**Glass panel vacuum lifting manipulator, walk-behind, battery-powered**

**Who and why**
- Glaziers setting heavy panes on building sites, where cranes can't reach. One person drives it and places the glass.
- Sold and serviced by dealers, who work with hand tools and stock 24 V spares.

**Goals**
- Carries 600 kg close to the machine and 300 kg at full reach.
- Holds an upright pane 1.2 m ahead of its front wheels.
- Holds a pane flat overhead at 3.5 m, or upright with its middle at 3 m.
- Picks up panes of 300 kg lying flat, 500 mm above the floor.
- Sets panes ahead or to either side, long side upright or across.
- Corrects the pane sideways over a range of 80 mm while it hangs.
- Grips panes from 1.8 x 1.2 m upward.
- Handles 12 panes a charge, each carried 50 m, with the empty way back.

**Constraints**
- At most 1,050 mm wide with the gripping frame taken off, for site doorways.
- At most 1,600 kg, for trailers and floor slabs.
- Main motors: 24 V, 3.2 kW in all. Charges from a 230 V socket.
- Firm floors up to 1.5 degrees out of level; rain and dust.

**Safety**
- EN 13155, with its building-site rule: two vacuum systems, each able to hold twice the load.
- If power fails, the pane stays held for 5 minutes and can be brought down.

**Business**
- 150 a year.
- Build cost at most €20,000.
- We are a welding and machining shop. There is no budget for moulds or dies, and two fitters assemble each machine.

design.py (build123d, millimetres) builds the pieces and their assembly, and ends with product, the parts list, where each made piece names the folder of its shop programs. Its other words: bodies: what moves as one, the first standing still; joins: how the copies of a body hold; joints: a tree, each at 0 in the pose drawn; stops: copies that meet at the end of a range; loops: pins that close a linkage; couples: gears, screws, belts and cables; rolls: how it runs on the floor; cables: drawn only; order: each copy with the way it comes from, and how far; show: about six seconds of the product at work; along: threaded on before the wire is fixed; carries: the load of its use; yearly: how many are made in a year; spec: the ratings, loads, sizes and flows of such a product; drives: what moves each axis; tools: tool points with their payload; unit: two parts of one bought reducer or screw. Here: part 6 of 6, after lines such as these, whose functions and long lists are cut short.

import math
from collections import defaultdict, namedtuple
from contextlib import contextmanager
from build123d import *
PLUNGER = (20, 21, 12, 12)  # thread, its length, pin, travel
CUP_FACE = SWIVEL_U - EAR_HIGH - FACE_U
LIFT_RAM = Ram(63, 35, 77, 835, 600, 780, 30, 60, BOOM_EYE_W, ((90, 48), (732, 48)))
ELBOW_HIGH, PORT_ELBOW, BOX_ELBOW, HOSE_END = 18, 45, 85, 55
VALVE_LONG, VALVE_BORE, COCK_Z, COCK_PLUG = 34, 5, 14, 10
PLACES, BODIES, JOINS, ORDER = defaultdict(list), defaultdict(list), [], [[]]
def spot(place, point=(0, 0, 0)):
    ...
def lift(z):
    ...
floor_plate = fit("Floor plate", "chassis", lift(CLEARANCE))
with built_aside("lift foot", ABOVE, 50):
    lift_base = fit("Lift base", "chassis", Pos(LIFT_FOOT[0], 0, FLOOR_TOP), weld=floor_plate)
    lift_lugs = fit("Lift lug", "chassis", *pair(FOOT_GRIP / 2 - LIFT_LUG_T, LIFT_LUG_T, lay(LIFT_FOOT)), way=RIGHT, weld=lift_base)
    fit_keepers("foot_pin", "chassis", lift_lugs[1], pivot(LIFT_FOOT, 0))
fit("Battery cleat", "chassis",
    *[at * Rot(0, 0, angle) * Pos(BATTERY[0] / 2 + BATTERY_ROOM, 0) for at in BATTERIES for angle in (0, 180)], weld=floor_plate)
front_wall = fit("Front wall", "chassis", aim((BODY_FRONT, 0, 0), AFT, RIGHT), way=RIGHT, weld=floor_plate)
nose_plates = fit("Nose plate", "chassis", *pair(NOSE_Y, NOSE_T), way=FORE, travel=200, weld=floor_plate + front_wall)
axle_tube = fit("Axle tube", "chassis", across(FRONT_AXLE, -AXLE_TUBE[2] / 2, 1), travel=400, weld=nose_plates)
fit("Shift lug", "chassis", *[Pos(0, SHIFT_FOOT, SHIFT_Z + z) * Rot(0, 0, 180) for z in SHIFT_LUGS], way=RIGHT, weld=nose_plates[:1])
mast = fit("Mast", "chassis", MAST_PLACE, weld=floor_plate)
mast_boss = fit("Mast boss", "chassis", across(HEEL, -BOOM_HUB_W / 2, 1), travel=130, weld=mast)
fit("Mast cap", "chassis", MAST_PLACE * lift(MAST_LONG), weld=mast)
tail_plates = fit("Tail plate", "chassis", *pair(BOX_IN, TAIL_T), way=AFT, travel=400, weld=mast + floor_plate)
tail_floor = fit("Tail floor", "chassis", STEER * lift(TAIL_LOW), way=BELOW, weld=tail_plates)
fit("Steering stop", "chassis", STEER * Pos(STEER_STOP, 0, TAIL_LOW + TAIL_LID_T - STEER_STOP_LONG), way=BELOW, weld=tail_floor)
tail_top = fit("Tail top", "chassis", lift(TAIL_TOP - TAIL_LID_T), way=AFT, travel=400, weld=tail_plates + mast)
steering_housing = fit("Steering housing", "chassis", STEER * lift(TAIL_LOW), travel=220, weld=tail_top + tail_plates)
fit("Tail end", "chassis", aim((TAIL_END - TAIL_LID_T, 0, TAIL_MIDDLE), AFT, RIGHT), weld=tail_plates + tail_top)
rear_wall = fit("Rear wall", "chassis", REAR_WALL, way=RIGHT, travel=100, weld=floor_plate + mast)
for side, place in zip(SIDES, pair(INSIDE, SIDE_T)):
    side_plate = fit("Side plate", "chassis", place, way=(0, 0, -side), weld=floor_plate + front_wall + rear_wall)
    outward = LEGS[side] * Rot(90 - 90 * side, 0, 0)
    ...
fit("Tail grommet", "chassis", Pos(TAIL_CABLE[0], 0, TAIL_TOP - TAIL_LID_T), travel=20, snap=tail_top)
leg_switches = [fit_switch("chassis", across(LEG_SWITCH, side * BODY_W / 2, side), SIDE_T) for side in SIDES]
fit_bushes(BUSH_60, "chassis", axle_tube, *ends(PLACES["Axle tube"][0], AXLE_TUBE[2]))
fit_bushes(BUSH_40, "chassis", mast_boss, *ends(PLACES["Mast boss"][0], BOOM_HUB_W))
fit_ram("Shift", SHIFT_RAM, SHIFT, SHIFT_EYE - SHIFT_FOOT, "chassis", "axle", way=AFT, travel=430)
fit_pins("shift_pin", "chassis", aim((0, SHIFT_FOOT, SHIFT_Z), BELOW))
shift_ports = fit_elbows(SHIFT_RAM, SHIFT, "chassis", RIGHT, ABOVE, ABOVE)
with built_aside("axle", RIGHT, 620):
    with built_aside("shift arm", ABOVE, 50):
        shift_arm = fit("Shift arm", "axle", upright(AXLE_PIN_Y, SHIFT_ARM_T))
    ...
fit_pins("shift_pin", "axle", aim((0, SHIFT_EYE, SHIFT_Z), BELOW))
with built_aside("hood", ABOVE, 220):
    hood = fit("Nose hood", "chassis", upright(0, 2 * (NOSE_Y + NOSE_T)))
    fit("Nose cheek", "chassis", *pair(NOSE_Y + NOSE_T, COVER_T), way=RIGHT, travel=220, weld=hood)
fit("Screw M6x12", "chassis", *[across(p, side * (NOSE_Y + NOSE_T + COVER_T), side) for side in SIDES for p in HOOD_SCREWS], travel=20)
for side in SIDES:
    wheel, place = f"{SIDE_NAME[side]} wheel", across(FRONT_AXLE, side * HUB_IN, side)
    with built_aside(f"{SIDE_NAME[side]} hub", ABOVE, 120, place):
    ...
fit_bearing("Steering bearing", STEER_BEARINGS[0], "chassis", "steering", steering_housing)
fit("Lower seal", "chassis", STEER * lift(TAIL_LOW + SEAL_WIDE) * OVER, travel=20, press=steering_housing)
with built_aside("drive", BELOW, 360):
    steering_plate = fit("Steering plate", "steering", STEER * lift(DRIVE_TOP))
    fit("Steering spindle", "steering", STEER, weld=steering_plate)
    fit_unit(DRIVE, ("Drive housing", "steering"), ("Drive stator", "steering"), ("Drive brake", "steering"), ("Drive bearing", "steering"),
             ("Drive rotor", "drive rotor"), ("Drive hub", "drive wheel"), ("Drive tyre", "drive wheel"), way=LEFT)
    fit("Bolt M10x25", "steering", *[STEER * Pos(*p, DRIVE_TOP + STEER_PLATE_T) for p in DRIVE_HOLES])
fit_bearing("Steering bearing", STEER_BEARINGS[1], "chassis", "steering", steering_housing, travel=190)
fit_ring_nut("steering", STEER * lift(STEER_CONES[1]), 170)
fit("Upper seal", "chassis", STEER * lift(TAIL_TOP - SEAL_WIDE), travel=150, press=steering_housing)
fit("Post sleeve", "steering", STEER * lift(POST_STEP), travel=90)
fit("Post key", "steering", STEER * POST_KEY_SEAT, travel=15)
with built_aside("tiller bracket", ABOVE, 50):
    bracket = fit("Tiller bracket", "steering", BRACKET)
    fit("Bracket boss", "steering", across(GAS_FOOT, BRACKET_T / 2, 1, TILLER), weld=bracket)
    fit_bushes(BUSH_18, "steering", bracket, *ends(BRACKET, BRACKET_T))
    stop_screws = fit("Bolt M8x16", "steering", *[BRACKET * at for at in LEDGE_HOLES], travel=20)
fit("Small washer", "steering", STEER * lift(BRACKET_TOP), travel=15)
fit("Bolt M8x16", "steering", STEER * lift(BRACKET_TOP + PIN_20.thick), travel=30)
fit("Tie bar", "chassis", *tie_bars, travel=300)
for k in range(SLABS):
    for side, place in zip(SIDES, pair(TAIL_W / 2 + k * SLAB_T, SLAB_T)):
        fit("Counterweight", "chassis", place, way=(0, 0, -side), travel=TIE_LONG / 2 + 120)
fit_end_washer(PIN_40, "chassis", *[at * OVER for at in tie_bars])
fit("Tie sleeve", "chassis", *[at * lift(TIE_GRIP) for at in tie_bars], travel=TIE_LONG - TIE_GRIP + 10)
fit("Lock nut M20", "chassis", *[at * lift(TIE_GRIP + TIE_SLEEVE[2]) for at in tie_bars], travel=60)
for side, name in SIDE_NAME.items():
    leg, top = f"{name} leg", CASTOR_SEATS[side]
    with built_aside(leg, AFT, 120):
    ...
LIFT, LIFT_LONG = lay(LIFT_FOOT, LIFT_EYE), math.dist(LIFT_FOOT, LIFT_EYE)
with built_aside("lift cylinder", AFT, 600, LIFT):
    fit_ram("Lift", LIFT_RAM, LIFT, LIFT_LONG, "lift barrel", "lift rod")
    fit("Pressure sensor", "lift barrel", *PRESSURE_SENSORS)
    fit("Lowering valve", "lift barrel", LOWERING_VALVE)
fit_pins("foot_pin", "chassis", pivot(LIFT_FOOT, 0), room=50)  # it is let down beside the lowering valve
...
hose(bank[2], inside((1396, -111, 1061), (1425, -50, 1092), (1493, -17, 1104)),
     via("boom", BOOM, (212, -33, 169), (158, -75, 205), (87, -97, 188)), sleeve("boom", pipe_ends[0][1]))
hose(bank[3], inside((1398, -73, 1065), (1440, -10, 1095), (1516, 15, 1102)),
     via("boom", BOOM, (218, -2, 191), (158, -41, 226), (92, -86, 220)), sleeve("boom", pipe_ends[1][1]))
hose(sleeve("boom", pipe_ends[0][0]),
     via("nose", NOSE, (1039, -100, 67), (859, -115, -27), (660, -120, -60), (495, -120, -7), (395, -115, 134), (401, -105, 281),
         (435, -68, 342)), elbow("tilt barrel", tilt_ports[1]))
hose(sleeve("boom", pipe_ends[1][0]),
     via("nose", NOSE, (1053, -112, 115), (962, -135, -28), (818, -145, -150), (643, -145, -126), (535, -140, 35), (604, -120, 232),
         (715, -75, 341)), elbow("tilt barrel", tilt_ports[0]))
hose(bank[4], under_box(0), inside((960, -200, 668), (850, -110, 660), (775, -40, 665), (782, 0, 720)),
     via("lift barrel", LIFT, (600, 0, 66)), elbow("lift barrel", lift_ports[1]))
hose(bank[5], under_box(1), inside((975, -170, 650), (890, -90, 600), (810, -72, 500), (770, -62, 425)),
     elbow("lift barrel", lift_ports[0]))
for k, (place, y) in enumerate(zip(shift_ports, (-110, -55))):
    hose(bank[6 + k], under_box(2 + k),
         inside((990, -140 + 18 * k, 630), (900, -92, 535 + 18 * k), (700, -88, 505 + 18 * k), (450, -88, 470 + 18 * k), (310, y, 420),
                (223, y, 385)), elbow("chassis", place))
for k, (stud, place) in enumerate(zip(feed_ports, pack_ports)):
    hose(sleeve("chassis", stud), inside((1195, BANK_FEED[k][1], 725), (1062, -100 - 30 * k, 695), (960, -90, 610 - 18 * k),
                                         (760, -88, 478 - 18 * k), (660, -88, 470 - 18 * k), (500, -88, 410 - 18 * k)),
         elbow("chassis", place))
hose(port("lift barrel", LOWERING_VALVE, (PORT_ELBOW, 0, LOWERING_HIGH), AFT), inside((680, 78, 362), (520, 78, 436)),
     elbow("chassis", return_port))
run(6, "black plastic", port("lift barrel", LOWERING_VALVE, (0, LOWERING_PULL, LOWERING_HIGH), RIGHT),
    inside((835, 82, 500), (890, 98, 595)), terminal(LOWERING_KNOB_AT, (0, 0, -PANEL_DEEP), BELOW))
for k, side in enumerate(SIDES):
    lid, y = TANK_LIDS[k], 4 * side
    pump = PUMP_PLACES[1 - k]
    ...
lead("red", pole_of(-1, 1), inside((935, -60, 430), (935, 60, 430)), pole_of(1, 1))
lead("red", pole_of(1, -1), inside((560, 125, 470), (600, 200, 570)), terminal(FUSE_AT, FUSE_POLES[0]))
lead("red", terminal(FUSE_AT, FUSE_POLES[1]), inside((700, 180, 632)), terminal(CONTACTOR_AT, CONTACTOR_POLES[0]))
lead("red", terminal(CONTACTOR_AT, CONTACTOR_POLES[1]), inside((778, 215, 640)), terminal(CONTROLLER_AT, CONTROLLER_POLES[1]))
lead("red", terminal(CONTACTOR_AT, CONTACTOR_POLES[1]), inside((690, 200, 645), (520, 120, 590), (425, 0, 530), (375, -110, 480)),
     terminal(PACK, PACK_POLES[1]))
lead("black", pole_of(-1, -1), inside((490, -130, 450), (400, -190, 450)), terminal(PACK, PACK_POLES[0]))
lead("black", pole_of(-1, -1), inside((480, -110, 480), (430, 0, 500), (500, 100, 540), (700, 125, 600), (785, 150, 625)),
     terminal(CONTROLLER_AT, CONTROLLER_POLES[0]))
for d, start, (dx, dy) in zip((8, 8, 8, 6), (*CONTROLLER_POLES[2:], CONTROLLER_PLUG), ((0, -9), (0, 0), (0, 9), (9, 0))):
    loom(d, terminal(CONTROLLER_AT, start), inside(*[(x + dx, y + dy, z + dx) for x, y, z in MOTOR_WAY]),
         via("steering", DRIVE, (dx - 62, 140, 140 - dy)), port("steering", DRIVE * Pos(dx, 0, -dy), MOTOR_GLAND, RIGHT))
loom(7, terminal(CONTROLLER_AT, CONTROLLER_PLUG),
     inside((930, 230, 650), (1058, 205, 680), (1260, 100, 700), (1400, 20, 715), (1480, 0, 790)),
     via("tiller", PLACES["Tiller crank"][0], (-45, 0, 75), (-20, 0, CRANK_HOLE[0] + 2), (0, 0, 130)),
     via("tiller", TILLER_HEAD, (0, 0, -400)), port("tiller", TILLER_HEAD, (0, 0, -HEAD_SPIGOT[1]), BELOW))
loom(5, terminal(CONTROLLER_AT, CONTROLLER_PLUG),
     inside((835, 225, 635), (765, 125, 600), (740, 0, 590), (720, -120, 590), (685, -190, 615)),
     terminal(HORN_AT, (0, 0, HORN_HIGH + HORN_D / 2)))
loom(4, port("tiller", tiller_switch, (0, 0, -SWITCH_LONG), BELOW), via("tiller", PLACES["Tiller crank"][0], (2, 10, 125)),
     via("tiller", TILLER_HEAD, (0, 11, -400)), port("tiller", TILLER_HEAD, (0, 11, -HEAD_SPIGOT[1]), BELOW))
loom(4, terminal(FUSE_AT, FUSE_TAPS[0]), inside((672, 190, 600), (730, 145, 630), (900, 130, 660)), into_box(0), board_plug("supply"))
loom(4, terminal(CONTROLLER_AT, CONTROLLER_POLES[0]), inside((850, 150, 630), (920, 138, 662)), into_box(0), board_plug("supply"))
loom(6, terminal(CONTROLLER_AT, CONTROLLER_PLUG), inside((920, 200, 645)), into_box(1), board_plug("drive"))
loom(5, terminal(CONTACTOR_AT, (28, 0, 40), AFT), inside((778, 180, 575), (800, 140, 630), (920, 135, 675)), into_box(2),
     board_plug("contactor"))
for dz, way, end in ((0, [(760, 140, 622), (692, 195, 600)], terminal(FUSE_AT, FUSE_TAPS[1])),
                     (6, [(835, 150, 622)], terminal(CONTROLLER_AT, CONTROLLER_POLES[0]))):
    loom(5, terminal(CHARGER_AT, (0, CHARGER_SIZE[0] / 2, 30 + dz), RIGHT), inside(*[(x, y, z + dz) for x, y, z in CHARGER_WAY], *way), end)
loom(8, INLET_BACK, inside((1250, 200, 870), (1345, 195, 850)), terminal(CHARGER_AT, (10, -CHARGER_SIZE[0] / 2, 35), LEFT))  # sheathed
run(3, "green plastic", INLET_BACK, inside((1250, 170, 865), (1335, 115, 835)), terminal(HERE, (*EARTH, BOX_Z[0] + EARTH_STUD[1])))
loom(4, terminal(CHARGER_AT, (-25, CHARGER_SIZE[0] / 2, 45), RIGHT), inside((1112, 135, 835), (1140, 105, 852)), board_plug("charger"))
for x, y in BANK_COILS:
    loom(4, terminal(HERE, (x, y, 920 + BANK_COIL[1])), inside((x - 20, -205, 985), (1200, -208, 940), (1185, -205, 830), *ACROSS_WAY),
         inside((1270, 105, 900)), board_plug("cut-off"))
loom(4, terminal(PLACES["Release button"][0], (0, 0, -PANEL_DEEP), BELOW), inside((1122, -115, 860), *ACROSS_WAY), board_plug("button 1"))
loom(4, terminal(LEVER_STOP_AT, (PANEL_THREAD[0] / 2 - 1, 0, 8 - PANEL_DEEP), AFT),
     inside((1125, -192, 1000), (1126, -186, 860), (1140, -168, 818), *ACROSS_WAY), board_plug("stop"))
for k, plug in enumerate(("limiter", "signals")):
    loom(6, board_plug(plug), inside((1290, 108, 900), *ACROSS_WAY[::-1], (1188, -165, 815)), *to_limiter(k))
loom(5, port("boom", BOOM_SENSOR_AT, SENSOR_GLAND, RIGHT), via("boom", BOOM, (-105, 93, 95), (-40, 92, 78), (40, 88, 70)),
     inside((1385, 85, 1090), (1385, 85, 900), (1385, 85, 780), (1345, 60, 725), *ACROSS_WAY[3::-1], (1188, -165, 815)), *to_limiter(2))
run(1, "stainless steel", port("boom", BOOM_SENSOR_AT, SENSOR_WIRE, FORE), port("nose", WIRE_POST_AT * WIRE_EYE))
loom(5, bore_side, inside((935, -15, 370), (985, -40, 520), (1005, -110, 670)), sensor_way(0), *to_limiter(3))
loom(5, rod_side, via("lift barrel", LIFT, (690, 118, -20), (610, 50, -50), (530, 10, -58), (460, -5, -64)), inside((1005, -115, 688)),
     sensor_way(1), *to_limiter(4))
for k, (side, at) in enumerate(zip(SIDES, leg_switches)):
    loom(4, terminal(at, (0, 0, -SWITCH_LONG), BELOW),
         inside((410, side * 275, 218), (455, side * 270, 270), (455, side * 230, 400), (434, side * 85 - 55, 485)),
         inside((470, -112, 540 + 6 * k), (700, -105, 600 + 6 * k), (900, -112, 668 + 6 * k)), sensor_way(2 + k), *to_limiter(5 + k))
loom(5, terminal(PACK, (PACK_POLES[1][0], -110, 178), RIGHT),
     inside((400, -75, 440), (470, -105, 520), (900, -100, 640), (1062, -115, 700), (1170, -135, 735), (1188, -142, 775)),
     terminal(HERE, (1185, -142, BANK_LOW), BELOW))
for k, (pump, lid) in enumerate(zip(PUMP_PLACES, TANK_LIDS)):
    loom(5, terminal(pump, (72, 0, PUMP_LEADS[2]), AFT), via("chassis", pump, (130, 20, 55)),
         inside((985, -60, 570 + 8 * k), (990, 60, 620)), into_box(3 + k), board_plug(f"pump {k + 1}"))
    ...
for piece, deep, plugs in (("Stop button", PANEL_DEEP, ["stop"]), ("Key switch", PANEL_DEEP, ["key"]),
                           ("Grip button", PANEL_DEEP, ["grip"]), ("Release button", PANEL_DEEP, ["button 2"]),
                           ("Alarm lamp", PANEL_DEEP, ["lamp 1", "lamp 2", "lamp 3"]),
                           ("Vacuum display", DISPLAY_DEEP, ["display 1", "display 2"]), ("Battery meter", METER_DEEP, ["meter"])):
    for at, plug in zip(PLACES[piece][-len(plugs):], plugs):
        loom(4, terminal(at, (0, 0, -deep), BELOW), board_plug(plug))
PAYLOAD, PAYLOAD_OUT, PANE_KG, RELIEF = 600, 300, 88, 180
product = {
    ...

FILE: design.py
    # The rating is 600 kg with the boom in and 300 kg with it out
    # The limiter weighs the load from both sides of the lift piston, the boom's angle and its length. It keeps the greatest weight read
    # below 58 degrees since the cups gripped, so that neither a tilted head nor the cylinder's end misleads it. It trips after 0.5 s
    # at 110 % of a chart that falls from 600 kg to 300 along the stroke: at 125 bar level and in, 138 at -20 degrees (the rated load
    # asks 116 and 129), and 104 level and out. There, at 330 kg, the drive wheel still carries 174 kg; the machine tips at 485.
    # Above 20 degrees it allows a slope of 2 degrees, and only 100 kg unless both legs are set. Even with the head swivelled and the
    # side shift out, the machine then tips sideways only at 12.8 degrees or more on its legs, and at 5.5 or more with them folded.
    # At -60 kPa and a friction of 0.5 six cups hold 2.05 times the rated pane upright, and one circuit alone 1.02 times. Where each
    # circuit must hold twice the load, off centre as it lies (EN 13155, building sites), the limiter is set to 260 kg.
    "tools": [{"on": "Centre plate-1", "at": spot(FRAME * lift(CUP_FACE)), "payload_kg": PAYLOAD}],
    # 24 V from two 12 V 120 Ah batteries in series, to the fuse block.
    # Power rail, 175 A fuse, 25 mm2, behind the main contactor: traction controller (50 A, 150 A peak) and pump motor (110 A).
    #   The controller feeds the motor by three leads of 16 mm2, its Hall sensors and spring brake by the 6 mm cable beside them,
    #   and reads the tiller head and the tiller's switch by the 7 mm cable: outside 20 to 48 degrees of fold it stops and brakes.
    #   It sounds the horn (0.5 A) by a two-core cable while the tiller head's horn button is pressed.
    #   The valve bank's switch closes the pump's solenoid while a lever is off centre.
    # Control rail, 15 A fuse for its lead, and three of 5 A on the vacuum board: one for the controls, one for each vacuum circuit.
    #   Key switch, both stop buttons and the charger's interlock lie in series with the contactor's coil, so each drops both motors
    #   and sets the brake; without the pump the load-holding valves stay shut, whatever a lever does. The boom then comes down only
    #   while the lowering knob is pulled.
    #   The limiter feeds and reads the two pressure sensors, the boom sensor and the legs' switches, each by its own cable, and shows
    #   the load and both circuits' vacuum by the levers, with a tone of its own for each alarm. It has four relays, which also drop on
    #   a broken wire. FAST drops above 20 degrees and holds travel to 0.3 m/s. STEADY and GO drop there for a leg or a slope: the
    #   second cut-off valve (0.75 A) stops the boom from rising or running out, lamp 3 sounds, and the controller stops and brakes.
    #   On overload SAFE drops as well, and the first cut-off valve (0.75 A) leaves only telescope-in. The key, held against its
    #   spring, bridges SAFE alone: the load can be set down, but not raised, run out or driven.
    # Vacuum, fed ahead of key and stop: the grip button sets both impulse valves and a latching relay, which wakes each circuit's
    #   switch and display. A switch reads the cups' side of its valve and runs its pump (2.5 A) by a relay. Short of -60 kPa, or
    #   with its fuse blown, its lamp and buzzer sound and the second cut-off valve stops the boom from rising; if all power fails
    #   with a pane on, a 9 V cell sounds the board's buzzer. The cups are vented only after both release buttons, one on each
    #   box, have been held for 2.5 s with the key on and the stop out.
    # Charging: 230 V, 3 A by a sheathed lead from the sealed inlet, with the box earthed at its own stud; 18 A from the charger
    #   through the 25 A fuse.
    "cables": CABLES,
    "order": ORDER[0],
    "show": [
        {"move": {"lift": -45, "tilt": -41, "telescope": -500, "tiller": 35}, "seconds": 1.8},
        {"move": {"travel": -150}, "seconds": 0.8},
        {"move": {"side shift": 45, "telescope": -250, "rotation lock": PLUNGER[3], "swivel lock": PLUNGER[3]}, "seconds": 0.7},
        {"move": {"rotation": 90, "swivel": 25, "steering": 30}, "seconds": 1.1},
        {"move": {"lift": 0, "tilt": 0, "telescope": 0, "side shift": 0, "rotation": 0, "swivel": 0, "steering": 0, "tiller": 0},
         "seconds": 1.9},
        {"move": {"rotation lock": 0, "swivel lock": 0}, "seconds": 0.2},
    ],
    # with the pane, the rating with the boom out
    "carries": [{"on": [f"Cup bracket-{k}" for k in range(1, 7)], "newtons": round(9.81 * (PAYLOAD_OUT - PANE_KG))}],
    "spec": {
        "grams": 1400000, "volts": 24, "watts": 3200,
        "loads": [{"in": "Oil pipe-1", "bar": RELIEF}, {"in": "Tank shell-1", "bar": 1}],
        "flows": [
            {"of": "oil", "bar": RELIEF, "in": spot(lift_ports[0], (15, 0, ELBOW_HIGH)),
             "out": spot(LIFT, (LIFT_RAM.ports[0][0] + 30, 0, 0)), "bore": 4},
            {"of": "air", "bar": 0.7, "in": spot(COCKS[0][1], (0, 0, -25)), "out": spot(COCKS[0][1], (0, 0, VALVE_LONG - 10)),
             "open": {"cock 1": 0}, "shut": {"cock 1": 90}, "bore": 4},
        ],
    },
}
